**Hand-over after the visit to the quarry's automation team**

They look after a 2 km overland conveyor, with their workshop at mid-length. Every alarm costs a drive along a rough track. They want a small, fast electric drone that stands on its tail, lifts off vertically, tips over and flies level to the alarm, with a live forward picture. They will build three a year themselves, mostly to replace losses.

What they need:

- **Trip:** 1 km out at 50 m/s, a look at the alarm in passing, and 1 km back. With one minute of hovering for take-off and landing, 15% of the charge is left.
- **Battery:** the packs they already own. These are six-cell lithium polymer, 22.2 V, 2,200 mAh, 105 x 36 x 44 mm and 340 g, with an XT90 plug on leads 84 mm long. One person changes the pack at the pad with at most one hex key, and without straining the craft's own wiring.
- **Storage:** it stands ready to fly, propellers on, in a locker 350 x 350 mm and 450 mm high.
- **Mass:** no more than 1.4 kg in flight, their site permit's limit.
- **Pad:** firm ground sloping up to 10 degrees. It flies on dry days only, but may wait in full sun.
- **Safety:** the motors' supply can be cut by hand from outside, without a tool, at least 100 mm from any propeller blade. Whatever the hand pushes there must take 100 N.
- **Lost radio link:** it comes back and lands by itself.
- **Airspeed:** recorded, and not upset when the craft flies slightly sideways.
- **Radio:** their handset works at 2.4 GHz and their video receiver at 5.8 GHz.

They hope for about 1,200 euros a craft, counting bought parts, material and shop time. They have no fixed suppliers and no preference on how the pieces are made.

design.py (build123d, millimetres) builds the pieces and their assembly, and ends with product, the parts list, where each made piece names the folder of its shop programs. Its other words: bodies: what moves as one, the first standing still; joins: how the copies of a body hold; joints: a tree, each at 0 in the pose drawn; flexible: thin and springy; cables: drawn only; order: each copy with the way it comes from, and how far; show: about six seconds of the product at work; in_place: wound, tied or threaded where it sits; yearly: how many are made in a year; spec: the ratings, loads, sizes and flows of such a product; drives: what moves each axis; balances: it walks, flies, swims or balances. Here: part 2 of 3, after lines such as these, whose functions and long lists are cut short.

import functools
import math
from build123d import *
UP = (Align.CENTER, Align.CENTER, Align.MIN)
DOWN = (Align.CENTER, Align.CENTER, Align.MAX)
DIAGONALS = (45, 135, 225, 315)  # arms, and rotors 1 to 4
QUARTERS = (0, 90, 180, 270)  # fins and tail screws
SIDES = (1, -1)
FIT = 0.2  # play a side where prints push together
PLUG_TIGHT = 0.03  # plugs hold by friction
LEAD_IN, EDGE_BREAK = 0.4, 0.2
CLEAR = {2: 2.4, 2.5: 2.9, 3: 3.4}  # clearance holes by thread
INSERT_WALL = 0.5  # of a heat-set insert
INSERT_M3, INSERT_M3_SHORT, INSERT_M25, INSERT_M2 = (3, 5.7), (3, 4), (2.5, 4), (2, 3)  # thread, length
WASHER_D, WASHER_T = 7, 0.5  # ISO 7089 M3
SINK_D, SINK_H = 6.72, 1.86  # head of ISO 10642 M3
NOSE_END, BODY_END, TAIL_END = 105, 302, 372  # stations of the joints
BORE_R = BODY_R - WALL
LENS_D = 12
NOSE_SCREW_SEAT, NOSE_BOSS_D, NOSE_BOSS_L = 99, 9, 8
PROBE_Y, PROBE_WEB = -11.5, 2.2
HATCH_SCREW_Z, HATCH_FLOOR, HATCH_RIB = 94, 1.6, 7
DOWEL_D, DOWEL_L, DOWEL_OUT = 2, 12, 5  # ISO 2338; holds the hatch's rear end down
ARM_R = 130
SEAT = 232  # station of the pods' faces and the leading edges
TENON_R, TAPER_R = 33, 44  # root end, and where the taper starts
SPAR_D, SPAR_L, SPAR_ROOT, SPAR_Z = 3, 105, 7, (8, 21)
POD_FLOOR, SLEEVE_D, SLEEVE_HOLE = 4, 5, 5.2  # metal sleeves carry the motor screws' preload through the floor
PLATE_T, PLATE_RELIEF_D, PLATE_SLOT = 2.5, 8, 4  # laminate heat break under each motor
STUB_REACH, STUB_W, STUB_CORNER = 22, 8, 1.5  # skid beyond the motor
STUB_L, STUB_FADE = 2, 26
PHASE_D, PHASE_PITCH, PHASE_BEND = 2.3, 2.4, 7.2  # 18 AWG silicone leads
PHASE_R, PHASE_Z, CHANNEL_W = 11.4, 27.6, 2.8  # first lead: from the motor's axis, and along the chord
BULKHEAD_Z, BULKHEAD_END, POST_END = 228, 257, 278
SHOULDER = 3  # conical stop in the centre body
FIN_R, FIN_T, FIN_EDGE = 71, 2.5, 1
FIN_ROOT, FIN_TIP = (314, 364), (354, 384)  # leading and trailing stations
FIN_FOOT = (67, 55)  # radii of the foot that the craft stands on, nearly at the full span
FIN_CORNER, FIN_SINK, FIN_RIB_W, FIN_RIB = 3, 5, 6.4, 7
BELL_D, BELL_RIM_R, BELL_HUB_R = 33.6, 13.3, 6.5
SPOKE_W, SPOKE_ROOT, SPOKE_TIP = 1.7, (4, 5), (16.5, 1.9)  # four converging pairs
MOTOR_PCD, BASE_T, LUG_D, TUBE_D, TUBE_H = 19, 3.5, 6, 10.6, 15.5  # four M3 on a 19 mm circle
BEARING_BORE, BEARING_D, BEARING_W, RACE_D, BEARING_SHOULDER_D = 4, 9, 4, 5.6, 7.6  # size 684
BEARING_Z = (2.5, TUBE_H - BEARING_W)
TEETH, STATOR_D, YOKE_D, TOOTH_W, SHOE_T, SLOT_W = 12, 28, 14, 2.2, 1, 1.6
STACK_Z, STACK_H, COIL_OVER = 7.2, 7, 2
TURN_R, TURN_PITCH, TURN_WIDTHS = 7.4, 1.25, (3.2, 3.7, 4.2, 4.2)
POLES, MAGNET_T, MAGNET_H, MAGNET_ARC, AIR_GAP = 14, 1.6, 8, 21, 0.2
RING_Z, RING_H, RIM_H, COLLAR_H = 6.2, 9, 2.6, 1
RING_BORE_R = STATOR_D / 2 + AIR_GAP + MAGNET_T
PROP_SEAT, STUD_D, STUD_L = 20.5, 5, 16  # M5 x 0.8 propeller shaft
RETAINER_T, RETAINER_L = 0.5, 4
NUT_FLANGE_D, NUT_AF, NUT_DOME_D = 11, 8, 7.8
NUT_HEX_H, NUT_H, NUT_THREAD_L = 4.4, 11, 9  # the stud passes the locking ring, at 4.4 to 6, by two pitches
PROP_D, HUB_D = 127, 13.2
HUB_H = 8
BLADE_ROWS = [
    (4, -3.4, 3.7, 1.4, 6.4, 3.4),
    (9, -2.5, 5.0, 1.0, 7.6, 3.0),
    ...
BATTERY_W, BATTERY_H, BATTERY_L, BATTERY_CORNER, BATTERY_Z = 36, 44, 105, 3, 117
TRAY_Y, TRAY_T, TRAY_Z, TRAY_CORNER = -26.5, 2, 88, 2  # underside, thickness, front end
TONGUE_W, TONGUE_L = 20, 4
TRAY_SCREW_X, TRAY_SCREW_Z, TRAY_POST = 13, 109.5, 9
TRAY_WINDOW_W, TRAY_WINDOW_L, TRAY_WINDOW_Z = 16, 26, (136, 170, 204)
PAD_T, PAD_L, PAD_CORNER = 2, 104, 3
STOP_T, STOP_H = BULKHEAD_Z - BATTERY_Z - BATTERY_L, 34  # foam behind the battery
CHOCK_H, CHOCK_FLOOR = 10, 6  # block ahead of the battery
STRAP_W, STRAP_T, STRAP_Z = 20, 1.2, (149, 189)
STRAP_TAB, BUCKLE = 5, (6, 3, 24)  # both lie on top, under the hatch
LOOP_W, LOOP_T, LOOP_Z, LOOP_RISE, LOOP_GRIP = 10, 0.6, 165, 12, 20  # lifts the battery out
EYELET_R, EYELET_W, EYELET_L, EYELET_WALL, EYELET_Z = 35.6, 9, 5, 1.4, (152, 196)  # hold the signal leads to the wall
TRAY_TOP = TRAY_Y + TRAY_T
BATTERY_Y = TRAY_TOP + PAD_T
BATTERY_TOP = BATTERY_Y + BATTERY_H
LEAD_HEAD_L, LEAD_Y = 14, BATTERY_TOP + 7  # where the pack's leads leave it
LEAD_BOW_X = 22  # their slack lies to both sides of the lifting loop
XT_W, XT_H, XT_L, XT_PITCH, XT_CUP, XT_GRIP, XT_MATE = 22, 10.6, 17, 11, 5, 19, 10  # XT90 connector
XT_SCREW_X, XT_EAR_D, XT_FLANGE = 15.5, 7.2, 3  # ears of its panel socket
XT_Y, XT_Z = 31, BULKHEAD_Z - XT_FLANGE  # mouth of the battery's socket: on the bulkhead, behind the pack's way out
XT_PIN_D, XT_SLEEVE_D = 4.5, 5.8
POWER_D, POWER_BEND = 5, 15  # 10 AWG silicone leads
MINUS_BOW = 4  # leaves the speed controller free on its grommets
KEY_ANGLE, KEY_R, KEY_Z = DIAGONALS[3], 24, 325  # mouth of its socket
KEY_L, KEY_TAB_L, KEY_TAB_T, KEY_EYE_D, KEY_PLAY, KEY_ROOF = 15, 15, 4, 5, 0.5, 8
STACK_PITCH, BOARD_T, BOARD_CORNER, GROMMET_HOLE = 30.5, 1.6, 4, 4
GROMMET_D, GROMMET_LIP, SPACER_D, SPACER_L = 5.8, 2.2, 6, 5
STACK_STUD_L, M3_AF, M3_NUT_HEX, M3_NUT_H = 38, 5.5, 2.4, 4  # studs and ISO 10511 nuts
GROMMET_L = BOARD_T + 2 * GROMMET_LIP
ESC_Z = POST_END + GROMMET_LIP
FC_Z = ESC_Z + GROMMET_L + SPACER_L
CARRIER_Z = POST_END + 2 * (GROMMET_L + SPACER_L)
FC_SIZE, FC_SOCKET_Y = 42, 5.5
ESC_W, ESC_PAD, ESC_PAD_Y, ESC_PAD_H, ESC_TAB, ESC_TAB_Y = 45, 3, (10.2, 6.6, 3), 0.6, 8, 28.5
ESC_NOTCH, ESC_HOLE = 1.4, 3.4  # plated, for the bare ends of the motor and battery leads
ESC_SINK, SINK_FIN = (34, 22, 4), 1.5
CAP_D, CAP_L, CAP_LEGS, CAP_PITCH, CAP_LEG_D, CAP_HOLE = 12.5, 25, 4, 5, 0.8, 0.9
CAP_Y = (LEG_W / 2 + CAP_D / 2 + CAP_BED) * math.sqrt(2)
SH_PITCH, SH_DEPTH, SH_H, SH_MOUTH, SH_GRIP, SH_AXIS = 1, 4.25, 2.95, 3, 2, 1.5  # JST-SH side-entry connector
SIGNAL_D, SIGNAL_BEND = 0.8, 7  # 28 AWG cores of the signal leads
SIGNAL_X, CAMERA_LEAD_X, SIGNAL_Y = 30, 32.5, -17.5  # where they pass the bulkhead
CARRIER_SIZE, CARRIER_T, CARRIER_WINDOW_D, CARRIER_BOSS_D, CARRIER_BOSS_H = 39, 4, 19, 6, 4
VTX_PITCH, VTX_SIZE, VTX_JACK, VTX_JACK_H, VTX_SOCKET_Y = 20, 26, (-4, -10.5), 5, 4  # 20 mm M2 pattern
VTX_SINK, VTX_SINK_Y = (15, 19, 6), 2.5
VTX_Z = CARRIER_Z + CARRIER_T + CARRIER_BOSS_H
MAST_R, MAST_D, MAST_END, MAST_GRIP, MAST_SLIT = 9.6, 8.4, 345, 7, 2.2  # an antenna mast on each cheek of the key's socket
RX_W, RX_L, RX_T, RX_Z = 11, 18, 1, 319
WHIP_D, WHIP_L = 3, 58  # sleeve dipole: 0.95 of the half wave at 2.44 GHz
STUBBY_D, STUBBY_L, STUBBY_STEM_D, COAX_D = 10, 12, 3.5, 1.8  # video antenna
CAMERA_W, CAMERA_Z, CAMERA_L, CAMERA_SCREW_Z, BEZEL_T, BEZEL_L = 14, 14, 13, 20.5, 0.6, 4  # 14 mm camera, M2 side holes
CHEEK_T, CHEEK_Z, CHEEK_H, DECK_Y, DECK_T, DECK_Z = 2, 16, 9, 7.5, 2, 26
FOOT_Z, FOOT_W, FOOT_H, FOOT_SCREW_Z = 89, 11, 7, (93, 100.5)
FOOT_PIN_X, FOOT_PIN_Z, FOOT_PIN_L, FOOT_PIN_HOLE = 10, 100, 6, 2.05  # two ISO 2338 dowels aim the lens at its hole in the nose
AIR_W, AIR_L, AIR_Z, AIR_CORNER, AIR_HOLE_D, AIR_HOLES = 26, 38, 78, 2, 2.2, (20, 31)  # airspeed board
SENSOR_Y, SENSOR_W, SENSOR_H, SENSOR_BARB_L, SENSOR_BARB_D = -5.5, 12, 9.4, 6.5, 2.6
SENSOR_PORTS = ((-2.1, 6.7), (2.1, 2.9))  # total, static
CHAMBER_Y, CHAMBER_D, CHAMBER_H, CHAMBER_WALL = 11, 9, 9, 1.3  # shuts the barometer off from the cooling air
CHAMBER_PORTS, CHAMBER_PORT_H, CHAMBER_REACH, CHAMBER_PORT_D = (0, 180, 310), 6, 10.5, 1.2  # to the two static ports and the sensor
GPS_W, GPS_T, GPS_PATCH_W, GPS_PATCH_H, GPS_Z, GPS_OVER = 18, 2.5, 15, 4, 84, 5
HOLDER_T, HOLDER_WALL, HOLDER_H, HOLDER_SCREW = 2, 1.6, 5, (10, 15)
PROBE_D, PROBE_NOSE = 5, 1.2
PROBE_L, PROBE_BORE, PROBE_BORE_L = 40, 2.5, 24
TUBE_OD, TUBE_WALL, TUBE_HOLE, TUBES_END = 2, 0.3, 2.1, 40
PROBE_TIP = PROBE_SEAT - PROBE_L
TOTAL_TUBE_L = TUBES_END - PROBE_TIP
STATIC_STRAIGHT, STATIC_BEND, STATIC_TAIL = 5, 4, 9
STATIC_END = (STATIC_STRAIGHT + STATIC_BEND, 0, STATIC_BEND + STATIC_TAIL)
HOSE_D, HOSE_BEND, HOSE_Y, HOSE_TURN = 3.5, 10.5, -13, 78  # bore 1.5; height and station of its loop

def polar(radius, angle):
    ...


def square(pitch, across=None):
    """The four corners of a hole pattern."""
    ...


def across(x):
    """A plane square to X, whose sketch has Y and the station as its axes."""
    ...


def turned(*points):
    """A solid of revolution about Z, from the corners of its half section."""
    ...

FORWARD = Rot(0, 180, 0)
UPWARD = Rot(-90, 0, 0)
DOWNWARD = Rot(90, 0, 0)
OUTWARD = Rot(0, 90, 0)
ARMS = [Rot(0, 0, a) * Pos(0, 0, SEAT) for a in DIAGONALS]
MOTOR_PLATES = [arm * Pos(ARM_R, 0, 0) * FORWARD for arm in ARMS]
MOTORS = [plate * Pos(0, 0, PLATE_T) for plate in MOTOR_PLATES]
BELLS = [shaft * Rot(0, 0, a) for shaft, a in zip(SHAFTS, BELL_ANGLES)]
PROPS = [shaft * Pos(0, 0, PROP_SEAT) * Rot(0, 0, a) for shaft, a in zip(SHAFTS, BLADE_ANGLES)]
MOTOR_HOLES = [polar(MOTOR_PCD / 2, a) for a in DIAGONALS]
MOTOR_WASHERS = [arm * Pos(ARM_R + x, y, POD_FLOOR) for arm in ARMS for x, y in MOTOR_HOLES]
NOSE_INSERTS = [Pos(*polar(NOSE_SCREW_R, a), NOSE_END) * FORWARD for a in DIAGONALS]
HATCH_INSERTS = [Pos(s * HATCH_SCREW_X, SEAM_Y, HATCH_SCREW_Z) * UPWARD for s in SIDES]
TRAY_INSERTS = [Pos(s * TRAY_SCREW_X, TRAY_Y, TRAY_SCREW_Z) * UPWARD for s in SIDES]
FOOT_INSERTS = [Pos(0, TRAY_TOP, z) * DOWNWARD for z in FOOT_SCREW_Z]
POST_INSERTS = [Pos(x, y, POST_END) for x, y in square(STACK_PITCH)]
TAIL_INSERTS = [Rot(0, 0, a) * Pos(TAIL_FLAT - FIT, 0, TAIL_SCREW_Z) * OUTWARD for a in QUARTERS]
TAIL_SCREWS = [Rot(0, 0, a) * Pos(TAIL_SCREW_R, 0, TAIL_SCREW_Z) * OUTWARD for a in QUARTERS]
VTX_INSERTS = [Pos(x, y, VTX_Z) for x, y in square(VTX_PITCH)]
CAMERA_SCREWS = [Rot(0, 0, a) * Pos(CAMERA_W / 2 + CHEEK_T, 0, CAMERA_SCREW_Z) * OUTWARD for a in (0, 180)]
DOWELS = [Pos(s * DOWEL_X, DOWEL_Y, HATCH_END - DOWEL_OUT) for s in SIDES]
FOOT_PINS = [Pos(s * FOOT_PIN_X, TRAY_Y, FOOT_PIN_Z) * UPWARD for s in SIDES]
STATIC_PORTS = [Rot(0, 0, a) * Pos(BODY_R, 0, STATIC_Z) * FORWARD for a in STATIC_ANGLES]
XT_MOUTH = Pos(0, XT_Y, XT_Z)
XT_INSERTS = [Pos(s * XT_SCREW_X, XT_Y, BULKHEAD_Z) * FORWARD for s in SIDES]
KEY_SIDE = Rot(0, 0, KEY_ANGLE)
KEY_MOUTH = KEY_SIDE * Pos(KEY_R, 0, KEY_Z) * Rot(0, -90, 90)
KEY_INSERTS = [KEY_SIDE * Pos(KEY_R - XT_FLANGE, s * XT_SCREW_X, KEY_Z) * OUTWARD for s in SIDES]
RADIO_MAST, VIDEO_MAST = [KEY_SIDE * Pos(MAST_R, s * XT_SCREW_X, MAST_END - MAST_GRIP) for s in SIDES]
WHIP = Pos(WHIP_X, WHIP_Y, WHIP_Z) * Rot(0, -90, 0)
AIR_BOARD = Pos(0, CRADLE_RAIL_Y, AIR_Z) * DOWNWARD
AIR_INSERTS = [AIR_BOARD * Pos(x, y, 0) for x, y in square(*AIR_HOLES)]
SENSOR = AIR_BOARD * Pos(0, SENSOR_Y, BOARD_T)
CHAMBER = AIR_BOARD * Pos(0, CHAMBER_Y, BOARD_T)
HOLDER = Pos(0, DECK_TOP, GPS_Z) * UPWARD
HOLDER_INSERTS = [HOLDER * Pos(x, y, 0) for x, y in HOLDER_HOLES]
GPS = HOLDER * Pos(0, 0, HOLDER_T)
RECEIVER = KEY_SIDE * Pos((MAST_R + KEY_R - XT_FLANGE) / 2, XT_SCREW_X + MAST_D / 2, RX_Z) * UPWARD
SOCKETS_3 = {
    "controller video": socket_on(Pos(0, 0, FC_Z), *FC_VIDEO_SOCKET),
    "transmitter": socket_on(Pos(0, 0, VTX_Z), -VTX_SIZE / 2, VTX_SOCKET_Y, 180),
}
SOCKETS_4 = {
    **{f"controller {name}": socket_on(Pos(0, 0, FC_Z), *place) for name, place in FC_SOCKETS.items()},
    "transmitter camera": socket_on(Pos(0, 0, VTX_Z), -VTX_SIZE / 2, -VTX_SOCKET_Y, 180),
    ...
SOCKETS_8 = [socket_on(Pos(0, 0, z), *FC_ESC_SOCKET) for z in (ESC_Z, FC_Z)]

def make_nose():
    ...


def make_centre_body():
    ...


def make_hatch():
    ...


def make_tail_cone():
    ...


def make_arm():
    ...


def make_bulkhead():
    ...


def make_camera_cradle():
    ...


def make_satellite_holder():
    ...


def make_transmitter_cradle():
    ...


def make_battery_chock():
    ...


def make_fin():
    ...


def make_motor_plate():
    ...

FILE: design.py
TRAY_HOLES = [(0, z) for z in FOOT_SCREW_Z] + [(s * TRAY_SCREW_X, TRAY_SCREW_Z) for s in SIDES]
TRAY_PIN_HOLES = [(s * FOOT_PIN_X, FOOT_PIN_Z) for s in SIDES]


def make_tray():
    with BuildPart() as tray:
        with BuildSketch() as plan:
            with Locations((0, TRAY_Z)):
                Rectangle(BATTERY_W, BULKHEAD_Z - TRAY_Z, align=(Align.CENTER, Align.MIN))
                Rectangle(TONGUE_W, BULKHEAD_Z + TONGUE_L - TRAY_Z, align=(Align.CENTER, Align.MIN))
            with Locations(*[(s * (TONGUE_W / 2 + TRAY_CORNER), BULKHEAD_Z) for s in SIDES]):  # reliefs, so that the shoulders seat
                Circle(TRAY_CORNER, mode=Mode.SUBTRACT)
            fillet(plan.vertices().group_by(Axis.Y)[0] + plan.vertices().group_by(Axis.Y)[-1], TRAY_CORNER)
            with Locations(*[(0, z) for z in TRAY_WINDOW_Z]):
                RectangleRounded(TRAY_WINDOW_W, TRAY_WINDOW_L, 2 * TRAY_CORNER, mode=Mode.SUBTRACT)
            with Locations(*TRAY_HOLES):
                Circle(CLEAR[2.5] / 2, mode=Mode.SUBTRACT)
            with Locations(*TRAY_PIN_HOLES):
                Circle(FOOT_PIN_HOLE / 2, mode=Mode.SUBTRACT)
        extrude(amount=TRAY_T)
    return tray.part


def make_battery_pad():
    with BuildPart() as pad:
        with BuildSketch():
            RectangleRounded(BATTERY_W - 2, PAD_L, PAD_CORNER)
        extrude(amount=PAD_T)
    return pad.part


def make_battery_stop():
    with BuildPart() as stop:
        with BuildSketch():
            RectangleRounded(BATTERY_W - 2, STOP_H, PAD_CORNER)
        extrude(amount=STOP_T)
    return stop.part


# Pitot probe and static line


def make_probe_body():
    with BuildPart() as probe:
        Cylinder(PROBE_D / 2, PROBE_L, align=UP)
        fillet(probe.edges().group_by(Axis.Z)[0], PROBE_NOSE)
        chamfer(probe.edges().group_by(Axis.Z)[-1], EDGE_BREAK)
        Cylinder(TUBE_HOLE / 2, PROBE_L, align=UP, mode=Mode.SUBTRACT)
        with Locations((0, 0, PROBE_L)):  # relief behind the tube's seat
            Cylinder(PROBE_BORE / 2, PROBE_BORE_L, align=DOWN, mode=Mode.SUBTRACT)
    return probe.part


def make_total_tube():
    with BuildPart() as tube:
        with BuildSketch():
            Circle(TUBE_OD / 2)
            Circle(TUBE_OD / 2 - TUBE_WALL, mode=Mode.SUBTRACT)
        extrude(amount=TOTAL_TUBE_L)
    return tube.part


def make_static_tube():
    with BuildPart() as tube:
        with BuildLine(Plane.XZ) as path:
            reach, _, run = STATIC_END
            FilletPolyline((0, 0), (reach, 0), (reach, run), radius=STATIC_BEND)
        with BuildSketch(Plane.YZ):
            Circle(TUBE_OD / 2)
            Circle(TUBE_OD / 2 - TUBE_WALL, mode=Mode.SUBTRACT)
        sweep(path=path.wire())
    return tube.part


def make_static_chamber():
    barb, neck = SENSOR_BARB_D / 2, CHAMBER_REACH - 2
    ports = [Rot(0, 0, a) * Pos(0, 0, CHAMBER_PORT_H) * OUTWARD for a in CHAMBER_PORTS]
    with BuildPart() as chamber:
        Cylinder(CHAMBER_D / 2, CHAMBER_H, align=UP)
        with Locations(*ports):
            add(turned((0, 0), (barb, 0), (barb, neck), (barb + FIT, neck), (barb, CHAMBER_REACH), (0, CHAMBER_REACH)))
            Cylinder(CHAMBER_PORT_D / 2, CHAMBER_REACH, align=UP, mode=Mode.SUBTRACT)
        Cylinder(CHAMBER_D / 2 - CHAMBER_WALL, CHAMBER_H - CHAMBER_WALL, align=UP, mode=Mode.SUBTRACT)
    return chamber.part


# Circuit boards that the maker builds


def make_flight_controller():
    with BuildPart() as board:
        with BuildSketch():
            RectangleRounded(FC_SIZE, FC_SIZE, BOARD_CORNER)
            with Locations(*square(STACK_PITCH)):
                Circle(GROMMET_HOLE / 2, mode=Mode.SUBTRACT)
        extrude(amount=BOARD_T)
    return board.part


def make_airspeed_board():
    with BuildPart() as board:
        with BuildSketch():
            RectangleRounded(AIR_W, AIR_L, AIR_CORNER)
            with Locations(*square(*AIR_HOLES)):
                Circle(AIR_HOLE_D / 2, mode=Mode.SUBTRACT)
        extrude(amount=BOARD_T)
    return board.part


# Bought: the motor's parts, propellers and their nuts


def make_motor_base():
    radius, shoulder = BEARING_D / 2, BEARING_SHOULDER_D / 2
    low, high = BEARING_Z[0] + BEARING_W, BEARING_Z[1]
    with BuildPart() as base:
        with BuildSketch():
            for angle in DIAGONALS[:2]:
                SlotCenterToCenter(MOTOR_PCD, LUG_D, rotation=angle)
            with Locations(*MOTOR_HOLES):
                Circle(3 / 2, mode=Mode.SUBTRACT)
        extrude(amount=BASE_T)
        Cylinder(TUBE_D / 2, TUBE_H, align=UP)
        add(turned((0, 0), (radius, 0), (radius, low), (shoulder, low), (shoulder, high), (radius, high), (radius, TUBE_H), (0, TUBE_H)), mode=Mode.SUBTRACT)
    return base.part


def make_stator():
    with BuildPart() as stator:
        with BuildSketch(Plane.XY.offset(STACK_Z)):
            Circle(STATOR_D / 2)
            Circle(STATOR_D / 2 - SHOE_T, mode=Mode.SUBTRACT)
            with PolarLocations(STATOR_D / 2, TEETH, 180 / TEETH):
                Rectangle(4 * SHOE_T, SLOT_W, mode=Mode.SUBTRACT)
            with PolarLocations(0, TEETH):
                Rectangle(STATOR_D / 2 - SHOE_T / 2, TOOTH_W, align=(Align.MIN, Align.CENTER))
            Circle(YOKE_D / 2)
            Circle(TUBE_D / 2, mode=Mode.SUBTRACT)
        extrude(amount=STACK_H)
    return stator.part


def make_windings():
    with BuildPart() as coil:
        for k, width in enumerate(TURN_WIDTHS):
            with BuildSketch(across(TURN_R + k * TURN_PITCH)):
                with Locations((0, STACK_Z + STACK_H / 2)):
                    SlotOverall(STACK_H + 2 * COIL_OVER - 2 * FIT * (k % 2), width, rotation=90)
                    Rectangle(TOOTH_W, STACK_H, mode=Mode.SUBTRACT)
            extrude(amount=TURN_PITCH)
    with BuildPart() as windings:
        with PolarLocations(0, TEETH):
            add(coil.part)
        with BuildSketch(Plane.XY.offset(STACK_Z - COIL_OVER + FIT)):  # the links from coil to coil
            Circle(TURN_R + TURN_PITCH / 4)
            Circle(TUBE_D / 2 + FIT, mode=Mode.SUBTRACT)
        extrude(amount=COIL_OVER / 2)
    return windings.part


def make_ring(bore, outside, length):
    with BuildPart() as ring:
        with BuildSketch():
            Circle(outside / 2)
            Circle(bore / 2, mode=Mode.SUBTRACT)
        extrude(amount=length)
    return ring.part


def make_bearing_outer():  # with its balls and shields
    bore, shield = RACE_D / 2 + 0.05, BEARING_SHOULDER_D / 2
    with BuildPart() as ring:
        add(make_ring(2 * shield, BEARING_D, BEARING_W))
        with Locations((0, 0, FIT)):
            add(make_ring(2 * bore, 2 * shield, BEARING_W - 2 * FIT))
    return ring.part


def make_motor_shaft():
    journal, collar, stud, top = BEARING_BORE / 2, RACE_D / 2, STUD_D / 2, PROP_SEAT + STUD_L
    with BuildPart() as shaft:
        add(turned((0, BEARING_Z[0]), (journal, BEARING_Z[0]), (journal, TUBE_H), (collar, TUBE_H), (collar, TUBE_H + COLLAR_H), (stud, TUBE_H + COLLAR_H), (stud, top), (0, top)))
        chamfer(shaft.edges().group_by(Axis.Z)[-1], LEAD_IN)
        with Locations((0, 0, BEARING_Z[0])):
            Cylinder(2.5 / 2, RETAINER_L + 1, align=UP, mode=Mode.SUBTRACT)
    return shaft.part


def make_bell():
    outer, foot = BELL_D / 2, RING_Z + RING_H
    top, under = foot + RIM_H, TUBE_H + COLLAR_H
    with BuildPart() as bell:
        with BuildSketch(Plane.XY.offset(foot)):
            slant = math.degrees(math.atan2(SPOKE_TIP[1] - SPOKE_ROOT[1], SPOKE_TIP[0] - SPOKE_ROOT[0]))
            with PolarLocations(0, 4):
                with Locations(*[Location((SPOKE_ROOT[0], s * SPOKE_ROOT[1]), s * slant) for s in SIDES]):
                    Rectangle(math.dist(SPOKE_ROOT, SPOKE_TIP), SPOKE_W, align=(Align.MIN, Align.CENTER))
        extrude(amount=PROP_SEAT - foot)
        add(turned((0, top), (BELL_HUB_R, top), (BELL_RIM_R, under + FIT), (outer - FIT, under + FIT), (outer - FIT, top - FIT), (outer - 1.5, top + 0.8),
                   (BELL_HUB_R, PROP_SEAT - 0.8), (0, PROP_SEAT - 0.8)), mode=Mode.INTERSECT)  # the spokes' dish
        add(turned((RING_BORE_R - 1, foot - 0.5), (RING_BORE_R, foot - 0.5), (RING_BORE_R, foot), (outer, foot), (outer, top - 1), (outer - 1.2, top),
                   (BELL_RIM_R, top), (BELL_RIM_R, under)))  # rim
        with Locations((0, 0, under)):
            add(make_ring(STUD_D, 2 * BELL_HUB_R, PROP_SEAT - under))
    return bell.part


def make_magnet():
    with BuildPart() as magnet:
        with BuildSketch(Plane.XZ):
            with Locations((RING_BORE_R, STACK_Z + STACK_H / 2)):
                Rectangle(MAGNET_T, MAGNET_H, align=(Align.MAX, Align.CENTER))
        revolve(axis=Axis.Z, revolution_arc=MAGNET_ARC)
    return magnet.part


def make_propeller_ccw():
    """Turns anticlockwise, seen from the front."""
    with BuildPart() as blade:
        for radius, y0, y1, z0, z1, thick in BLADE_ROWS:
            half, pitch = math.hypot(y1 - y0, z1 - z0) / 2, math.degrees(math.atan2(z1 - z0, y1 - y0))
            with BuildSketch(across(radius)):
                with BuildLine(Location(((y0 + y1) / 2, (z0 + z1) / 2), pitch)):
                    back = Bezier((-half, 0.1), (0, 0.8 * thick), (half, 0.8 * thick), (half, 0))
                    face = Bezier((half, 0), (half, -0.6 * thick), (0, -0.4 * thick), (-half, -0.1))
                    Line(face @ 1, back @ 0)
                make_face()
        loft()
    with BuildPart() as propeller:
        Cylinder(HUB_D / 2, HUB_H, align=UP)
        chamfer(propeller.edges().filter_by(GeomType.CIRCLE), LEAD_IN)
        with PolarLocations(0, 2):
            add(blade.part)
        Cylinder(STUD_D / 2 + 0.02, HUB_H, align=UP, mode=Mode.SUBTRACT)
    return propeller.part


def make_propeller_cw():
    """Turns clockwise, seen from the front."""
    with BuildPart() as propeller:
        add(make_propeller_ccw())
        mirror(about=Plane.XZ, mode=Mode.REPLACE)
    return propeller.part


def make_propeller_nut():
    with BuildPart() as nut:
        with BuildSketch():
            RegularPolygon(NUT_AF / 2, 6, major_radius=False)
        extrude(amount=NUT_HEX_H)
        Cone(NUT_DOME_D / 2 + 1.5 * NUT_HEX_H, NUT_DOME_D / 2, NUT_HEX_H, align=UP, mode=Mode.INTERSECT)
        with BuildSketch(Plane.XZ):
            with BuildLine():
                radius = NUT_DOME_D / 2
                Polyline((0, NUT_H), (0, 0), (NUT_FLANGE_D / 2, 0), (NUT_FLANGE_D / 2, 0.8), (radius, 1.5), (radius, NUT_H - radius))
                RadiusArc((0, NUT_H), (radius, NUT_H - radius), radius)
            make_face()
        revolve(axis=Axis.Z)
        Cylinder(STUD_D / 2, NUT_THREAD_L, align=UP, mode=Mode.SUBTRACT)
    return nut.part


# Bought: supply and electronics


def make_battery():
    with BuildPart() as pack:
        with BuildSketch():
            RectangleRounded(BATTERY_W, BATTERY_H, BATTERY_CORNER, align=(Align.CENTER, Align.MIN))
        extrude(amount=BATTERY_L)
        fillet(pack.edges().filter_by(Plane.XY), 1.5)
        with BuildSketch(Plane.XY.offset(3)):  # sleeve where the leads leave
            with Locations((0, LEAD_Y - BATTERY_Y - 3)):
                RectangleRounded(XT_PITCH + POWER_D + 3, XT_H + 3, 3)
        extrude(amount=LEAD_HEAD_L - 3)
        with Locations((BATTERY_W / 2 - 5.5, BATTERY_H + 1.5, 10)):  # JST-XH balance plug
            Box(5, 4, 17.5)
    return pack.part


def make_strap():  # round the tray and the pack
    half, top = BATTERY_W / 2 - BATTERY_CORNER, BATTERY_TOP - TRAY_Y
    with BuildSketch() as inside:
        Rectangle(BATTERY_W, top, align=(Align.CENTER, Align.MIN))
        fillet(inside.vertices().group_by(Axis.Y)[-1], BATTERY_CORNER)
    with BuildPart() as strap:
        with BuildSketch():
            add(inside.sketch)
            offset(amount=STRAP_T)
            with Locations((half, top + STRAP_T)):  # the hook-and-loop lap, which ends in a free tab
                Rectangle(2 * half + STRAP_TAB, STRAP_T, align=(Align.MAX, Align.MIN))
            add(inside.sketch, mode=Mode.SUBTRACT)
        extrude(amount=STRAP_W / 2, both=True)
        with Locations((half, top)):  # the buckle that it is drawn tight through
            Box(*BUCKLE, align=(Align.MAX, Align.MIN, Align.CENTER))
    return strap.part


def make_lifting_loop():
    with BuildPart() as loop:
        with BuildSketch():
            for grow, mode in ((LOOP_T, Mode.ADD), (0, Mode.SUBTRACT)):
                RectangleRounded(BATTERY_W + 2 * grow, 2 * (LOOP_GRIP + LOOP_RISE + grow), LOOP_RISE + grow, mode=mode)
            split(bisect_by=Plane.XZ, keep=Keep.BOTTOM)
        extrude(amount=LOOP_W / 2, both=True)
    return loop.part


def xt_outline(inset=0):
    """The XT90's keyed outline: one end square, the other bevelled."""
    with BuildSketch() as outline:
        Rectangle(XT_W - 2 * inset, XT_H - 2 * inset)
        chamfer(outline.vertices().group_by(Axis.X)[0], 3 - inset / 2)
    return outline.sketch


def make_panel_socket():  # XT90, for the battery and for the arming key
    with BuildPart() as socket:
        with BuildSketch():
            add(xt_outline())
        extrude(amount=XT_L)
        with BuildSketch():
            SlotCenterToCenter(2 * XT_SCREW_X, XT_EAR_D)
            with GridLocations(2 * XT_SCREW_X, 0, 2, 1):
                Circle(CLEAR[3] / 2, mode=Mode.SUBTRACT)
        extrude(amount=XT_FLANGE)
        with BuildSketch():
            add(xt_outline(1))
        extrude(amount=XT_MATE, mode=Mode.SUBTRACT)
        with GridLocations(XT_PITCH, 0, 2, 1):
            Cylinder(XT_PIN_D / 2, XT_L, align=UP, mode=Mode.SUBTRACT)
    return socket.part


def make_key_link():
    with BuildPart() as link:
        with GridLocations(XT_PITCH, 0, 2, 1):
            add(make_ring(XT_PIN_D - PLUG_TIGHT, XT_SLEEVE_D, XT_MATE))
        with BuildSketch():
            SlotCenterToCenter(XT_PITCH, XT_SLEEVE_D)
        extrude(amount=-XT_CUP)
    return link.part


def make_arming_key():
    with BuildPart() as key:
        with BuildSketch():
            add(xt_outline())
        extrude(amount=-KEY_L)
        with BuildSketch():
            add(xt_outline(1))
        extrude(amount=XT_MATE)
        with BuildSketch(across(0)):  # pull tab, with an eye for a lanyard
            with Locations((0, -KEY_L)):
                SlotOverall(2 * KEY_TAB_L, XT_H, rotation=90)
            with Locations((0, XT_H / 2 - KEY_L - KEY_TAB_L)):
                Circle(KEY_EYE_D / 2, mode=Mode.SUBTRACT)
        extrude(amount=KEY_TAB_T / 2, both=True)
        with GridLocations(XT_PITCH, 0, 2, 1):
            Cylinder(XT_SLEEVE_D / 2, XT_MATE, align=UP, mode=Mode.SUBTRACT)
        add(make_key_link(), mode=Mode.SUBTRACT)
    return key.part


def make_battery_plug():
    with BuildPart() as plug:
        with BuildSketch():
            add(xt_outline())
        extrude(amount=-XT_GRIP)
        with BuildSketch():
            add(xt_outline(1))
        extrude(amount=XT_MATE)
        with GridLocations(XT_PITCH, 0, 2, 1):
            Cylinder(XT_SLEEVE_D / 2, 2 * XT_GRIP, mode=Mode.SUBTRACT)
    return plug.part


def make_plug_contact():
    with BuildPart() as contact:
        add(make_ring(XT_PIN_D - PLUG_TIGHT, XT_SLEEVE_D, XT_MATE))
        Cylinder(XT_SLEEVE_D / 2, XT_GRIP, align=DOWN)
    return contact.part


def make_heat_sink(width, length, height):
    with BuildPart() as sink:
        Box(width, length, SINK_FIN, align=UP)
        with GridLocations(0, (length - SINK_FIN) / 5, 1, 6):
            Box(width, SINK_FIN, height, align=UP)
    return sink.part


def make_speed_controller():
    with BuildPart() as esc:
        with BuildSketch():
            RectangleRounded(ESC_W, FC_SIZE, BOARD_CORNER)
            with Locations(*[(s * XT_PITCH / 2, ESC_TAB_Y + ESC_TAB / 2) for s in SIDES]):  # battery tabs
                RectangleRounded(ESC_TAB, 2 * ESC_TAB, 1.5, align=(Align.CENTER, Align.MAX))
            with Locations(*square(STACK_PITCH)):
                Circle(GROMMET_HOLE / 2, mode=Mode.SUBTRACT)
            with Locations(*[(s * CAP_PITCH / 2, CAP_Y) for s in SIDES]):
                Circle(CAP_HOLE / 2, mode=Mode.SUBTRACT)
        extrude(amount=BOARD_T)
        pad_h = BOARD_T + 2 * ESC_PAD_H
        with Locations(*[(x, y, BOARD_T / 2) for pad in ESC_PAD_Y for x, y in square(ESC_W - ESC_PAD, 2 * pad)]):  # phase pads, round the edge
            Box(ESC_PAD, ESC_PAD, pad_h)
        with Locations(*[(x, y, BOARD_T / 2) for pad in ESC_PAD_Y for x, y in square(ESC_W, 2 * pad)]):
            Cylinder(ESC_NOTCH / 2, pad_h, mode=Mode.SUBTRACT)
        with Locations(*[(s * XT_PITCH / 2, ESC_TAB_Y, BOARD_T / 2) for s in SIDES]):  # battery pads
            Box(ESC_TAB - 2, ESC_TAB - 2, pad_h)
            Cylinder(ESC_HOLE / 2, pad_h, mode=Mode.SUBTRACT)
        with GridLocations(5.8, 5.6, 6, 4):  # 24 switches
            Box(5, 4.8, 1, align=DOWN)
    return esc.part


def make_capacitor():
    with BuildPart() as capacitor:
        with Locations((0, 0, -CAP_LEGS)):
            Cylinder(CAP_D / 2, CAP_L, align=DOWN)
        fillet(capacitor.edges().filter_by(GeomType.CIRCLE), 0.8)
        with Locations(*[(s * CAP_PITCH / 2, 0, -CAP_LEGS) for s in SIDES]):
            Cylinder(CAP_LEG_D / 2, CAP_LEGS + BOARD_T + 1, align=UP)
    return capacitor.part

def make_grommet():
    with BuildPart() as grommet:
        add(make_ring(3, GROMMET_D, GROMMET_L))
        with Locations((0, 0, GROMMET_LIP)):
            add(make_ring(GROMMET_HOLE, GROMMET_D + 1, BOARD_T), mode=Mode.SUBTRACT)
    return grommet.part


def sh_nose(ways, tight=0):
    """The keyed section of a JST-SH plug, as wide as Y and as high as Z."""
    with BuildSketch(Plane.YZ) as nose:
        with Locations((0, SH_AXIS)):
            Rectangle(ways * SH_PITCH + 0.4 + tight, 1.9 + tight)
        with Locations((0, SH_AXIS - 0.45)):
            Rectangle(ways * SH_PITCH + 1.2, 0.6)
    return nose.sketch


def make_sh_socket(ways):
    with BuildPart() as socket:
        Box(SH_DEPTH, ways * SH_PITCH + 2, SH_H, align=(Align.MAX, Align.CENTER, Align.MIN))
        extrude(sh_nose(ways), amount=SH_MOUTH, dir=(-1, 0, 0), mode=Mode.SUBTRACT)
    return socket.part


def make_sh_plug(ways):
    with BuildPart() as plug:
        with Locations((0, 0, SH_AXIS)):
            Box(SH_GRIP, ways * SH_PITCH + 2.6, 2.6, align=(Align.MIN, Align.CENTER, Align.CENTER))
        extrude(sh_nose(ways, PLUG_TIGHT), amount=SH_MOUTH, dir=(-1, 0, 0))
    return plug.part


def make_video_transmitter():
    with BuildPart() as vtx:
        with BuildSketch():
            RectangleRounded(VTX_SIZE, VTX_SIZE, 3)
            with Locations(*square(VTX_PITCH)):
                Circle(AIR_HOLE_D / 2, mode=Mode.SUBTRACT)
        extrude(amount=BOARD_T)
        with Locations((*VTX_JACK, BOARD_T)):  # MMCX jack with the antenna's plug
            Cylinder(1.8, VTX_JACK_H, align=UP)
    return vtx.part


def make_radio_receiver():
    with BuildPart() as receiver:
        Box(RX_W, RX_L, RX_T, align=UP)
        with Locations((1, -2, RX_T)):
            Box(7, 7, 1, align=UP)
        with Locations((0, -RX_L / 2 + 1.5, RX_T)):  # U.FL jack with the antenna's plug
            Box(2.6, 3, 2, align=UP)
    return receiver.part


def make_satellite_receiver():
    with BuildPart() as receiver:
        Box(GPS_W, GPS_W, GPS_T, align=UP)
        Box(GPS_W / 2 + GPS_OVER, GPS_W / 2, GPS_T, align=(Align.MAX, Align.CENTER, Align.MIN))
        with BuildSketch(Plane.XY.offset(GPS_T)):  # ceramic patch antenna
            RectangleRounded(GPS_PATCH_W, GPS_PATCH_W, 1.5)
        extrude(amount=GPS_PATCH_H)
    return receiver.part


def make_pressure_sensor():
    with BuildPart() as sensor:
        Box(SENSOR_W, SENSOR_W, SENSOR_H, align=UP)
        chamfer(sensor.edges().group_by(Axis.Z)[-1], 0.6)
        with GridLocations(0, 2.54, 1, 4):  # leads
            Box(SENSOR_W + 6, 0.8, 0.3, align=UP)
        with Locations(*[Pos(x, -SENSOR_W / 2, z) * DOWNWARD for x, z in SENSOR_PORTS]):
            add(make_ring(TUBE_OD - 2 * TUBE_WALL, SENSOR_BARB_D, SENSOR_BARB_L))
    return sensor.part


def make_camera():
    with BuildPart() as camera:
        with BuildSketch(Plane.XY.offset(CAMERA_Z)):
            RectangleRounded(CAMERA_W, CAMERA_W, 1.5)
        extrude(amount=CAMERA_L)
        with Locations((0, 0, BEZEL_L)):
            Cylinder(LENS_D / 2 - BEZEL_T, CAMERA_Z - BEZEL_L, align=UP)
        with Locations(*CAMERA_SCREWS):
            Cylinder(2 / 2, CHEEK_T + 4, align=DOWN, mode=Mode.SUBTRACT)
        with Locations((0, 0, CAMERA_Z + CAMERA_L)):  # ledge for the socket
            with Locations((0, -SH_AXIS)):
                Box(8, 1, SH_DEPTH, align=(Align.CENTER, Align.MAX, Align.MIN))
    return camera.part


def make_lens():
    radius = LENS_D / 2 - BEZEL_T
    with BuildPart() as lens:
        with BuildSketch(Plane.XZ):
            with BuildLine():
                Polyline((radius / 2, 1.6), (radius - 1, 0.6), (radius, 0.6), (radius, BEZEL_L), (0, BEZEL_L), (0, 0.9))
                TangentArc((0, 0.9), (radius / 2, 1.6), tangent=(1, 0))
            make_face()
        revolve(axis=Axis.Z)
    return lens.part


def make_lens_bezel():
    with BuildPart() as bezel:
        add(make_ring(LENS_D - 2 * BEZEL_T, LENS_D, 2 * BEZEL_L))
        chamfer(bezel.edges().group_by(Axis.Z)[0], FIT)
    return bezel.part


def make_video_antenna():
    with BuildPart() as antenna:
        Cylinder(STUBBY_STEM_D / 2, MAST_GRIP, align=UP)
        with Locations((0, 0, MAST_GRIP)):
            Cylinder(STUBBY_D / 2, STUBBY_L, align=UP)
        fillet(antenna.edges().group_by(Axis.Z)[-1], STUBBY_D / 3)
    return antenna.part


# Bought: rods and fasteners


def make_rod(d, length):
    with BuildPart() as rod:
        Cylinder(d / 2, length, align=UP)
        chamfer(rod.edges().filter_by(GeomType.CIRCLE), d / 10)
    return rod.part


def make_screw(head, d, length):
    """A socket screw with a "cap" (ISO 4762), "button" (ISO 7380) or "sunk" (ISO 10642) head."""
    wide, high, key = {("cap", 2): (3.8, 2, 1.5), ("cap", 3): (5.5, 3, 2.5), ("button", 2.5): (4.7, 1.4, 1.5), ("button", 3): (5.7, 1.65, 2), ("sunk", 3): (SINK_D, 0, 2)}[head, d]
    with BuildPart() as screw:
        Cylinder(d / 2, length, align=DOWN)
        chamfer(screw.edges().group_by(Axis.Z)[0], 0.12 * d)
        if head == "sunk":
            Cone(d / 2, wide / 2, SINK_H, align=DOWN)
        elif head == "cap":
            Cylinder(wide / 2, high, align=UP)
            chamfer(screw.edges().group_by(Axis.Z)[-1], 0.08 * d)
        else:
            with BuildSketch(Plane.XZ):
                with BuildLine():
                    Polyline((0.22 * wide, high), (0, high), (0, 0), (wide / 2, 0), (wide / 2, 0.15 * high))
                    RadiusArc((0.22 * wide, high), (wide / 2, 0.15 * high), 0.6 * wide)
                make_face()
            revolve(axis=Axis.Z)
        with BuildSketch(Plane.XY.offset(high)):
            RegularPolygon(key / 2, 6, major_radius=False)
        extrude(amount=-0.4 * d, mode=Mode.SUBTRACT)
    return screw.part


def make_hexagon(height):
    """The body of an M3 nut or standoff."""
    with BuildPart() as body:
        Cylinder(0.59 * M3_AF, height, align=UP)
        chamfer(body.edges().filter_by(GeomType.CIRCLE), 0.08 * M3_AF)
        with BuildSketch():
            RegularPolygon(M3_AF / 2, 6, major_radius=False)
            Circle(3 / 2, mode=Mode.SUBTRACT)
        extrude(amount=height, mode=Mode.INTERSECT)
    return body.part


def make_lock_nut():
    with BuildPart() as nut:
        add(make_hexagon(M3_NUT_HEX))
        add(turned((1.5, M3_NUT_HEX), (2.6, M3_NUT_HEX), (2.2, M3_NUT_H), (1.5, M3_NUT_H)))
    return nut.part


def make_stud():
    with BuildPart() as stud:
        Cylinder(3 / 2, STACK_STUD_L, align=DOWN)
        chamfer(stud.edges().group_by(Axis.Z)[0], LEAD_IN)
    return stud.part


def make_insert(size):
    with BuildPart() as insert:
        Cylinder(size[0] / 2 + INSERT_WALL, size[1], align=DOWN)
        Cylinder(size[0] / 2, size[1], align=DOWN, mode=Mode.SUBTRACT)
    return insert.part



STUB_DROP = (ARM_R + STUB_REACH + STUB_W / 2 - 2 * STUB_CORNER) * math.sin(math.radians(DIAGONALS[0])) + STUB_CORNER
HEEL_R = FIN_FOOT[0] - FIN_CORNER * math.tan(math.atan2(FIN_TIP[1] - FIN_TIP[0], FIN_R - FIN_FOOT[0]) / 2)
REST_RISE, REST_RUN = STUB_DROP - HEEL_R, FIN_TIP[1] - FIN_CORNER - SEAT - STUB_L
TILT = math.acos(FIN_CORNER / math.hypot(REST_RISE, REST_RUN)) - math.atan2(REST_RUN, REST_RISE)
POSE = Plane((0, 0, 0), x_dir=(-1, 0, 0), z_dir=(0, math.cos(TILT), -math.sin(TILT))).location * Pos(0, STUB_DROP, -SEAT - STUB_L)


def placed(piece, places, lift=0):
    """Copies of a piece at places of the craft frame, each lifted along its own Z."""
    return [POSE * place * Pos(0, 0, lift) * piece for place in places]


if __name__ == "__main__":
    cap_m2, cap_m3 = make_screw("cap", 2, 5), make_screw("cap", 3, 12)
    button_m25, button_m3 = make_screw("button", 2.5, 6), make_screw("button", 3, 8)
    insert_m3, insert_m25, insert_m2 = make_insert(INSERT_M3), make_insert(INSERT_M25), make_insert(INSERT_M2)
    probe_axis, washer, xt_pin = Pos(0, PROBE_Y, PROBE_TIP), make_ring(3.2, WASHER_D, WASHER_T), make_rod(XT_PIN_D, XT_L + XT_CUP)
    xt_poles, key_poles = [[mouth * Pos(s * XT_PITCH / 2, 0, 0) for s in SIDES] for mouth in (XT_MOUTH, KEY_MOUTH)]
    stack = [post * Pos(0, 0, tier * (GROMMET_L + SPACER_L)) for tier in (0, 1) for post in POST_INSERTS]
    stack_top = CARRIER_Z + CARRIER_T - POST_END

    assembly = Compound(children=[
        POSE * make_centre_body(),  # Centre body-1
        POSE * make_nose(),  # Nose-1
        POSE * make_hatch(),  # Hatch-1
        POSE * make_tail_cone(),  # Tail cone-1
        *placed(make_fin(), [Rot(0, 0, a) * DOWNWARD for a in QUARTERS]),  # Fin
        POSE * make_bulkhead(),  # Arm bulkhead-1
        *placed(make_arm(), ARMS),  # Arm
        *placed(make_rod(SPAR_D, SPAR_L), [arm * Pos(SPAR_ROOT, 0, z) * OUTWARD for arm in ARMS for z in SPAR_Z]),  # Spar
        *placed(make_rod(DOWEL_D, DOWEL_L), DOWELS),  # Hatch dowel

        *placed(make_motor_plate(), MOTOR_PLATES),  # Motor plate
        *placed(make_ring(3.2, SLEEVE_D, POD_FLOOR), MOTOR_WASHERS, -POD_FLOOR),  # Pod sleeve
        *placed(make_motor_base(), MOTORS),  # Motor base
        *placed(make_stator(), MOTORS),  # Motor stator
        *placed(make_windings(), MOTORS),  # Motor windings
        *placed(make_bearing_outer(), [motor * Pos(0, 0, z) for motor in MOTORS for z in BEARING_Z]),  # Motor bearing outer ring
        *placed(make_ring(BEARING_BORE, RACE_D, BEARING_W), [bell * Pos(0, 0, z) for bell in BELLS for z in BEARING_Z]),  # Motor bearing inner ring
        *placed(make_motor_shaft(), BELLS),  # Motor shaft
        *placed(make_bell(), BELLS),  # Motor bell
        *placed(make_ring(2 * RING_BORE_R, BELL_D, RING_H), BELLS, RING_Z),  # Motor flux ring
        *placed(make_magnet(), [bell * Rot(0, 0, 360 * k / POLES) for bell in BELLS for k in range(POLES)]),  # Motor magnet
        *placed(make_ring(2.6, RACE_D, RETAINER_T), BELLS, BEARING_Z[0] - RETAINER_T),  # Motor shaft spacer
        *placed(make_screw("button", 2.5, RETAINER_L), [bell * Pos(0, 0, BEARING_Z[0] - RETAINER_T) * FORWARD for bell in BELLS]),  # Motor shaft screw
        *placed(make_propeller_ccw(), PROPS[0::2]),  # Propeller CCW
        *placed(make_propeller_cw(), PROPS[1::2]),  # Propeller CW
        *placed(make_propeller_nut(), PROPS, HUB_H),  # Propeller nut

        POSE * Pos(0, TRAY_TOP, 0) * DOWNWARD * make_tray(),  # Tray-1
        POSE * Pos(0, TRAY_TOP, BATTERY_Z + BATTERY_L / 2) * UPWARD * make_battery_pad(),  # Battery pad-1
        POSE * Pos(0, 0, BULKHEAD_Z - STOP_T) * make_battery_stop(),  # Battery stop-1
        POSE * Pos(0, TRAY_TOP, TRAY_SCREW_Z) * UPWARD * make_battery_chock(),  # Battery chock-1
        POSE * Pos(0, BATTERY_Y, BATTERY_Z) * make_battery(),  # Battery-1
        POSE * Pos(0, BATTERY_TOP - LOOP_GRIP, LOOP_Z) * make_lifting_loop(),  # Lifting loop-1
        *placed(make_strap(), [Pos(0, TRAY_Y, z) for z in STRAP_Z]),  # Battery strap
        POSE * XT_MOUTH * make_panel_socket(),  # Battery socket-1
        *placed(xt_pin, xt_poles),  # Socket pin
        POSE * XT_MOUTH * make_battery_plug(),  # Battery plug-1
        *placed(make_plug_contact(), xt_poles),  # Plug contact
        POSE * KEY_MOUTH * make_panel_socket(),  # Arming socket-1
        *placed(xt_pin, key_poles),  # Arming pin
        POSE * KEY_MOUTH * make_arming_key(),  # Arming key-1
        POSE * KEY_MOUTH * make_key_link(),  # Arming link-1

        POSE * Pos(0, 0, ESC_Z) * make_speed_controller(),  # Speed controller-1
        POSE * Pos(0, 0, ESC_Z + BOARD_T) * make_heat_sink(*ESC_SINK),  # Controller heat sink-1
        POSE * Pos(0, CAP_Y, ESC_Z) * make_capacitor(),  # Capacitor-1
        POSE * Pos(0, 0, FC_Z) * make_flight_controller(),  # Flight controller-1
        *placed(make_grommet(), stack),  # Stack grommet
        *placed(make_ring(3.2, SPACER_D, SPACER_L), stack[:4], GROMMET_L),  # Stack spacer
        *placed(make_hexagon(SPACER_L), stack[4:], GROMMET_L),  # Stack standoff
        POSE * make_transmitter_cradle(),  # Transmitter cradle-1
        POSE * Pos(0, 0, VTX_Z) * make_video_transmitter(),  # Video transmitter-1
        POSE * Pos(0, VTX_SINK_Y, VTX_Z + BOARD_T) * make_heat_sink(*VTX_SINK),  # Transmitter heat sink-1
        POSE * RECEIVER * make_radio_receiver(),  # Radio receiver-1
        POSE * WHIP * make_rod(WHIP_D, WHIP_L),  # Radio antenna-1
        POSE * VIDEO_MAST * make_video_antenna(),  # Video antenna-1

        POSE * make_camera_cradle(),  # Camera cradle-1
        *placed(make_rod(DOWEL_D, FOOT_PIN_L), FOOT_PINS),  # Cradle dowel
        POSE * make_camera(),  # Camera-1
        POSE * make_lens(),  # Camera lens-1
        POSE * make_lens_bezel(),  # Camera bezel-1
        POSE * AIR_BOARD * make_airspeed_board(),  # Airspeed board-1
        POSE * SENSOR * make_pressure_sensor(),  # Pressure sensor-1
        POSE * CHAMBER * make_static_chamber(),  # Static chamber-1
        POSE * HOLDER * make_satellite_holder(),  # Satellite holder-1
        POSE * GPS * make_satellite_receiver(),  # Satellite receiver-1
        POSE * probe_axis * make_probe_body(),  # Probe body-1
        POSE * probe_axis * make_total_tube(),  # Total tube-1
        *placed(make_static_tube(), STATIC_PORTS),  # Static tube

        *placed(make_sh_socket(3), SOCKETS_3.values()),  # Socket 3 way
        *placed(make_sh_plug(3), SOCKETS_3.values()),  # Plug 3 way
        *placed(make_sh_socket(4), SOCKETS_4.values()),  # Socket 4 way
        *placed(make_sh_plug(4), SOCKETS_4.values()),  # Plug 4 way
        *placed(make_sh_socket(8), SOCKETS_8),  # Socket 8 way
        *placed(make_sh_plug(8), SOCKETS_8),  # Plug 8 way

        *placed(insert_m3, NOSE_INSERTS + POST_INSERTS + KEY_INSERTS + XT_INSERTS),  # Insert M3
        *placed(make_insert(INSERT_M3_SHORT), TAIL_INSERTS),  # Insert M3 short
        *placed(insert_m25, HATCH_INSERTS + TRAY_INSERTS + FOOT_INSERTS),  # Insert M2.5
        *placed(insert_m2, AIR_INSERTS + HOLDER_INSERTS + VTX_INSERTS),  # Insert M2
        *placed(cap_m3, NOSE_INSERTS, NOSE_END - NOSE_SCREW_SEAT),  # Nose screw
        *placed(make_screw("sunk", 3, 8), TAIL_SCREWS),  # Tail screw
        *placed(make_stud(), [post * FORWARD for post in POST_INSERTS], INSERT_M3[1]),  # Stack stud
        *placed(washer, POST_INSERTS, stack_top),  # Stack washer
        *placed(make_lock_nut(), POST_INSERTS, stack_top + WASHER_T),  # Stack nut
        *placed(washer, MOTOR_WASHERS),  # Motor washer
        *placed(make_screw("button", 3, 10), MOTOR_WASHERS, WASHER_T),  # Motor screw
        *placed(button_m3, KEY_INSERTS + XT_INSERTS, XT_FLANGE),  # Button screw M3
        *placed(button_m25, HATCH_INSERTS, HATCH_FLOOR),  # Button screw M2.5
        *placed(button_m25, FOOT_INSERTS, TRAY_T),  # Button screw M2.5
        *placed(make_screw("button", 2.5, 12), TRAY_INSERTS, TRAY_T + CHOCK_FLOOR),  # Tray screw
        *placed(cap_m2, AIR_INSERTS + VTX_INSERTS, BOARD_T),  # Cap screw M2
        *placed(cap_m2, HOLDER_INSERTS, HOLDER_T),  # Cap screw M2
        *placed(cap_m2, CAMERA_SCREWS),  # Cap screw M2
    ])


# The product


def at(*point):
    return [round(v, 3) for v in (POSE * Pos(*point)).position]


def way(*direction):
    return [round(v, 6) for v in (POSE * Pos(*direction)).position - POSE.position]


def copies(name, first, last=None):
    return [f"{name}-{k}" for k in range(first, (last or first) + 1)]


def of_motor(k, counts):
    """The copies of motor k (1 to 4)."""
    return [copy for name, count in counts.items() for copy in copies(name, count * (k - 1) + 1, count * k)]


def put(what, direction, travel=40):
    return {"put": [what] if isinstance(what, str) else list(what), "from": way(*direction), "travel": travel}


def put_by(what, *moves):
    """In by several straight moves, given from the place outward."""
    return {"put": what, "path": [way(*move) for move in moves]}


def put_each(names, places, travel=12):
    """Screws, inserts and plugs that go in along their own axes."""
    return [put(name, (place * Pos(0, 0, 1)).position - place.position, travel) for name, place in zip(names, places)]


def group(name, first, *steps):
    return {"group": name, "steps": [{"put": [first] if isinstance(first, str) else first}, *steps]}


def made(folder, material, finish):
    return {"folder": folder, "material": material, "finish": finish}


def bought(name, material, finish, grams, threads=()):
    return {"bought": name, "material": material, "finish": finish, "grams": grams, **({"threads": list(threads)} if threads else {})}


def thread(male, d, pitch, start, end):
    return {"male": male, "d": d, "pitch": pitch, "from": list(start), "to": list(end)}


def cable(d, finish, *stops):
    """Each stop: a point and a direction in the craft frame."""
    return {"d": d, "finish": finish, "through": [["airframe", at(*point), way(*Vector(direction).normalized())] for point, direction in stops]}


def carried(place, *stops):
    """Stops given in a piece's frame, in the craft frame."""
    return [((place * Pos(*point)).position, (place * Pos(*direction)).position - place.position) for point, direction in stops]


TO_NOSE, TO_TAIL, TO_HATCH, TO_BELLY = (0, 0, -1), (0, 0, 1), (0, 1, 0), (0, -1, 0)
CORE_COLOURS = ("red", "black", "yellow", "green")


def pins(ways):
    """The place and the colour of each core of a plug."""
    return [(k - (ways - 1) / 2, colour) for k, colour in enumerate((CORE_COLOURS + 4 * ("white",))[:ways])]


def phase_lead(angle, k):
    """Lead k (0 to 2) of one motor: from its windings through the arm to its pad. The loop lets the speed controller come 45 aft, out of the fuselage, to be soldered."""
    x, z, bend = ARM_R - PHASE_R + k * PHASE_PITCH, PHASE_Z + k * PHASE_PITCH, PHASE_BEND + k * PHASE_PITCH
    sx, sy = (math.copysign(1, v) for v in polar(1, angle))
    root = polar(TENON_R, DIAGONALS[0])[0]
    knee_x, knee_y = root - PHASE_BEND + polar(PHASE_BEND, 45)[0], root - polar(PHASE_BEND, 45)[1]
    loop_y, loop_z = sy * (knee_y - bend), SEAT + z - bend
    in_arm = carried(Rot(0, 0, angle) * Pos(0, 0, SEAT), ((x, 0, COIL_OVER - STACK_Z - PLATE_T), TO_TAIL), ((x, 0, z - bend), TO_TAIL),
                     ((x - bend, 0, z), (-1, 0, 0)), ((TENON_R, 0, z), (-1, 0, 0)))
    return cable(PHASE_D, "black silicone", *in_arm, ((sx * knee_x, sy * knee_y, SEAT + z), (0, -sy, 0)), ((sx * knee_x, loop_y, loop_z), TO_NOSE),
                 ((sx * (knee_x + PHASE_BEND), loop_y, loop_z - PHASE_BEND), (sx, 0, 0)), ((sx * (knee_x + 2 * PHASE_BEND), loop_y, loop_z), TO_TAIL),
                 ((sx * ESC_W / 2, sy * ESC_PAD_Y[k], ESC_Z - ESC_PAD_H), TO_TAIL))


def to_key(side):
    """The last stops of a plus lead: past the stack's far corner, and over the transmitter to a pin of the arming socket."""
    y, corner = side * XT_PITCH / 2, 2 * POWER_D - BORE_R
    return carried(KEY_SIDE, ((corner, y + POWER_D, KEY_Z - POWER_BEND - 1), (0, -1, 3)), ((corner + POWER_BEND + 1, y, KEY_Z), (1, 0, 0)),
                   ((KEY_R - XT_L - XT_CUP, y, KEY_Z), (1, 0, 0)))


def swerve(*points):
    """Stops that head aft through those points, in two arcs from each to the next."""
    aft, stops = Vector(TO_TAIL), [(points[0], TO_TAIL)]
    for start, end in zip(map(Vector, points), map(Vector, points[1:])):
        chord = (end - start).normalized()
        stops += [((start + end) / 2, chord * 2 * chord.Z - aft), (end, TO_TAIL)]
    return stops


def pack_lead(side, finish):
    """From the pack to its plug, 84 long on a span of 75. The plug is drawn toward the pack, so the lead only bows further, up through the open hatch."""
    x, head, grip = side * XT_PITCH / 2, BATTERY_Z + LEAD_HEAD_L, XT_Z - XT_GRIP
    return cable(POWER_D, finish, *swerve((x, LEAD_Y, head), (side * LEAD_BOW_X, LEAD_Y, (head + grip) / 2), (x, XT_Y, grip)))


def power_leads():
    """From the socket, minus runs to the speed controller, and plus by way of the arming key. The socket's screws take the hand's force, so neither moves when the pack is changed."""
    x, cup, pad = XT_PITCH / 2, XT_Z + XT_L + XT_CUP, ESC_Z - ESC_PAD_H
    plus, minus = "red silicone", "black silicone"
    return [pack_lead(1, minus), pack_lead(-1, plus),
            cable(POWER_D, minus, *swerve((x, XT_Y, cup), (x + MINUS_BOW, (XT_Y + ESC_TAB_Y) / 2, (cup + pad) / 2), (x, ESC_TAB_Y, pad))),
            cable(POWER_D, plus, ((-x, XT_Y, cup), TO_TAIL), ((-x - ESC_TAB - POWER_D / 2, ESC_TAB_Y, ESC_Z), (-1, -1, 10)), *to_key(-1)),
            cable(POWER_D, plus, ((-x, ESC_TAB_Y, ESC_Z + BOARD_T + ESC_PAD_H), TO_TAIL), *to_key(1))]


def along_wall(side, y, x):
    """Through the eyelets beside the battery, then past the bulkhead and the motor leads' loops."""
    eyelets = [((side * (EYELET_R + BORE_R) / 2, y, z), TO_TAIL) for z in (EYELET_Z[0] - 2, EYELET_Z[0] + 2 * EYELET_L, EYELET_Z[1] + 2 * EYELET_L)]
    return [*eyelets, ((side * x, y + SIGNAL_Y / 2, BULKHEAD_Z - SHOULDER), (0, -1, 2)), *[((side * x, SIGNAL_Y, z), TO_TAIL) for z in (SEAT + SPAR_Z[0], SEAT + PHASE_Z)]]


def at_plug(socket, pin, sense):
    """The two stops of a core that leaves (1) or enters (-1) a plug: on its contact, and a quarter circle away, where it runs aft."""
    point, out = carried(socket, ((SH_GRIP, pin * SH_PITCH, SH_AXIS), (1, 0, 0)))[0]
    away, sideways = Vector(TO_TAIL) * sense, carried(socket, ((0, 0, 0), (0, pin * SH_PITCH, 0)))[0][1]
    bend = SIGNAL_BEND - sideways.dot(away)
    return [(point, out * sense), (point + (out + away) * bend, TO_TAIL)][::sense]


def lead(start, end, *stops):
    """A four-way lead from a plug to one further aft: supply, ground and two signals, side by side."""
    side_by_side = carried(end, ((0, 0, 0), (0, SH_PITCH, 0)))[0][1]
    return [cable(SIGNAL_D, f"{colour} silicone", *at_plug(start, pin, 1), *[(Vector(point) + side_by_side * pin, direction) for point, direction in stops],
                  *at_plug(end, pin, -1))
            for pin, colour in pins(4)]


def long_lead(start, end, y):
    """From a plug in the nose, along the wall beside the battery, to a plug on the stack."""
    first, last = at_plug(start, 0, 1)[1][0], at_plug(end, 0, -1)[0][0]
    side = math.copysign(1, last.X)
    return lead(start, end, ((side * (SIGNAL_X - 2), first.Y / 2, BATTERY_Z), (side, 0, 4)), *along_wall(side, y, SIGNAL_X))


def stack_lead():
    """The eight-way lead, in a half circle from the speed controller to the flight controller."""
    radius, cores = (FC_Z - ESC_Z) / 2, []
    for pin, colour in pins(8):
        (start, out), (end, _) = [carried(socket, ((SH_GRIP, pin * SH_PITCH, SH_AXIS), (1, 0, 0)))[0] for socket in SOCKETS_8]
        cores.append(cable(SIGNAL_D, f"{colour} silicone", (start, out), (start + (out + Vector(TO_TAIL)) * radius, TO_TAIL), (end, -out)))
    return cores


def video_lead():
    """The three-way lead, in a half circle from the flight controller to the transmitter."""
    cores = []
    for pin, colour in pins(3):
        (start, bowed), (_, end) = at_plug(SOCKETS_3["controller video"], pin, 1), at_plug(SOCKETS_3["transmitter"], pin, -1)
        middle = (start[0] + end[0]) / 2
        cores.append(cable(SIGNAL_D, f"{colour} silicone", start, ((bowed[0].X, middle.Y, middle.Z), TO_TAIL), end))
    return cores


def radio_lead():
    """From the flight controller to the receiver, whose socket faces forward."""
    return [cable(SIGNAL_D, f"{colour} silicone", *at_plug(SOCKETS_4["controller radio"], pin, 1), at_plug(SOCKETS_4["radio"], pin, -1)[1]) for pin, colour in pins(4)]


def sensor_barb(port):
    return (SENSOR * Pos(port[0], -SENSOR_W / 2 - SENSOR_BARB_L, port[1])).position


def chamber_barb(angle):
    """The stop at the tip of one of the static chamber's barbs."""
    return carried(CHAMBER, ((*polar(CHAMBER_REACH, angle), CHAMBER_PORT_H), (*polar(1, angle), 0)))[0]


def hose(barb, *stops):
    """A hose that ends in a half circle, on a barb of the pressure sensor."""
    side = math.copysign(1, barb.X)
    return cable(HOSE_D, "clear silicone", *stops, (barb + Vector(2 * side * HOSE_BEND, 0, 0), TO_NOSE),
                 (barb + Vector(side * HOSE_BEND, 0, -HOSE_BEND), (-side, 0, 0)), (barb, TO_TAIL))


def total_hose():
    """From the probe to the sensor. The loop lets the nose come 100 off, to reach the barb."""
    barb = sensor_barb(SENSOR_PORTS[0])
    rise = barb.Y - HOSE_Y
    return hose(barb, ((0, PROBE_Y, TUBES_END), TO_TAIL), ((barb.X, HOSE_Y, HOSE_TURN), TO_TAIL), ((barb.X - HOSE_BEND, HOSE_Y, HOSE_TURN + HOSE_BEND), (-1, 0, 0)),
                ((barb.X - 2 * HOSE_BEND, HOSE_Y + rise / 4, HOSE_TURN), (0, rise / (2 * HOSE_BEND), -1)))


def static_hose(angle, port):
    """From the static chamber, beside the battery, to a static port."""
    (tip, out), end = chamber_barb(angle), (port * Pos(*STATIC_END)).position
    bent = tip + (out + Vector(TO_TAIL)) * HOSE_BEND
    return cable(HOSE_D, "clear silicone", (tip, out), ((bent.X, (bent.Y + end.Y) / 2, bent.Z), (0, -1, 8)), (end, TO_TAIL))


MOTOR = "brushless outrunner motor 2807, 1500 KV, 6S, 45 A, shaft 5"
CAMERA = "FPV camera 14 mm, 5 V 0.6 W"
ESC = "four-channel brushless speed controller 6S, 4 x 60 A, with current sensor and current limit"
VTX = "5.8 GHz video transmitter board, 7-26 V 3 W, with 5 V output"
XT_PLUG = "XT90 cable connector, female, 90 A, 180 A peak"
XT_PANEL, XT_KEY = "XT90 panel connector, 90 A, 180 A peak", "XT90-S anti-spark loop key, 90 A, 180 A peak"
SHELL = "#646468 plastic"
MOTOR_FIXED = {"Motor base": 1, "Motor stator": 1, "Motor windings": 1, "Motor bearing outer ring": 2}
MOTOR_TURNING = {"Motor bell": 1, "Motor flux ring": 1, "Motor magnet": POLES, "Motor shaft": 1, "Motor bearing inner ring": 2, "Motor shaft spacer": 1, "Motor shaft screw": 1}
ROTORS = (1, 2, 3, 4)
PROPELLERS = ("Propeller CCW-1", "Propeller CW-1", "Propeller CCW-2", "Propeller CW-2")
SH_SOCKETS = SOCKETS_3 | SOCKETS_4
SH_COPY = {name: f"{ways} way-{k}" for ways, sockets in ((3, SOCKETS_3), (4, SOCKETS_4)) for k, name in enumerate(sockets, 1)}
SOCKET = {name: f"Socket {copy}" for name, copy in SH_COPY.items()}
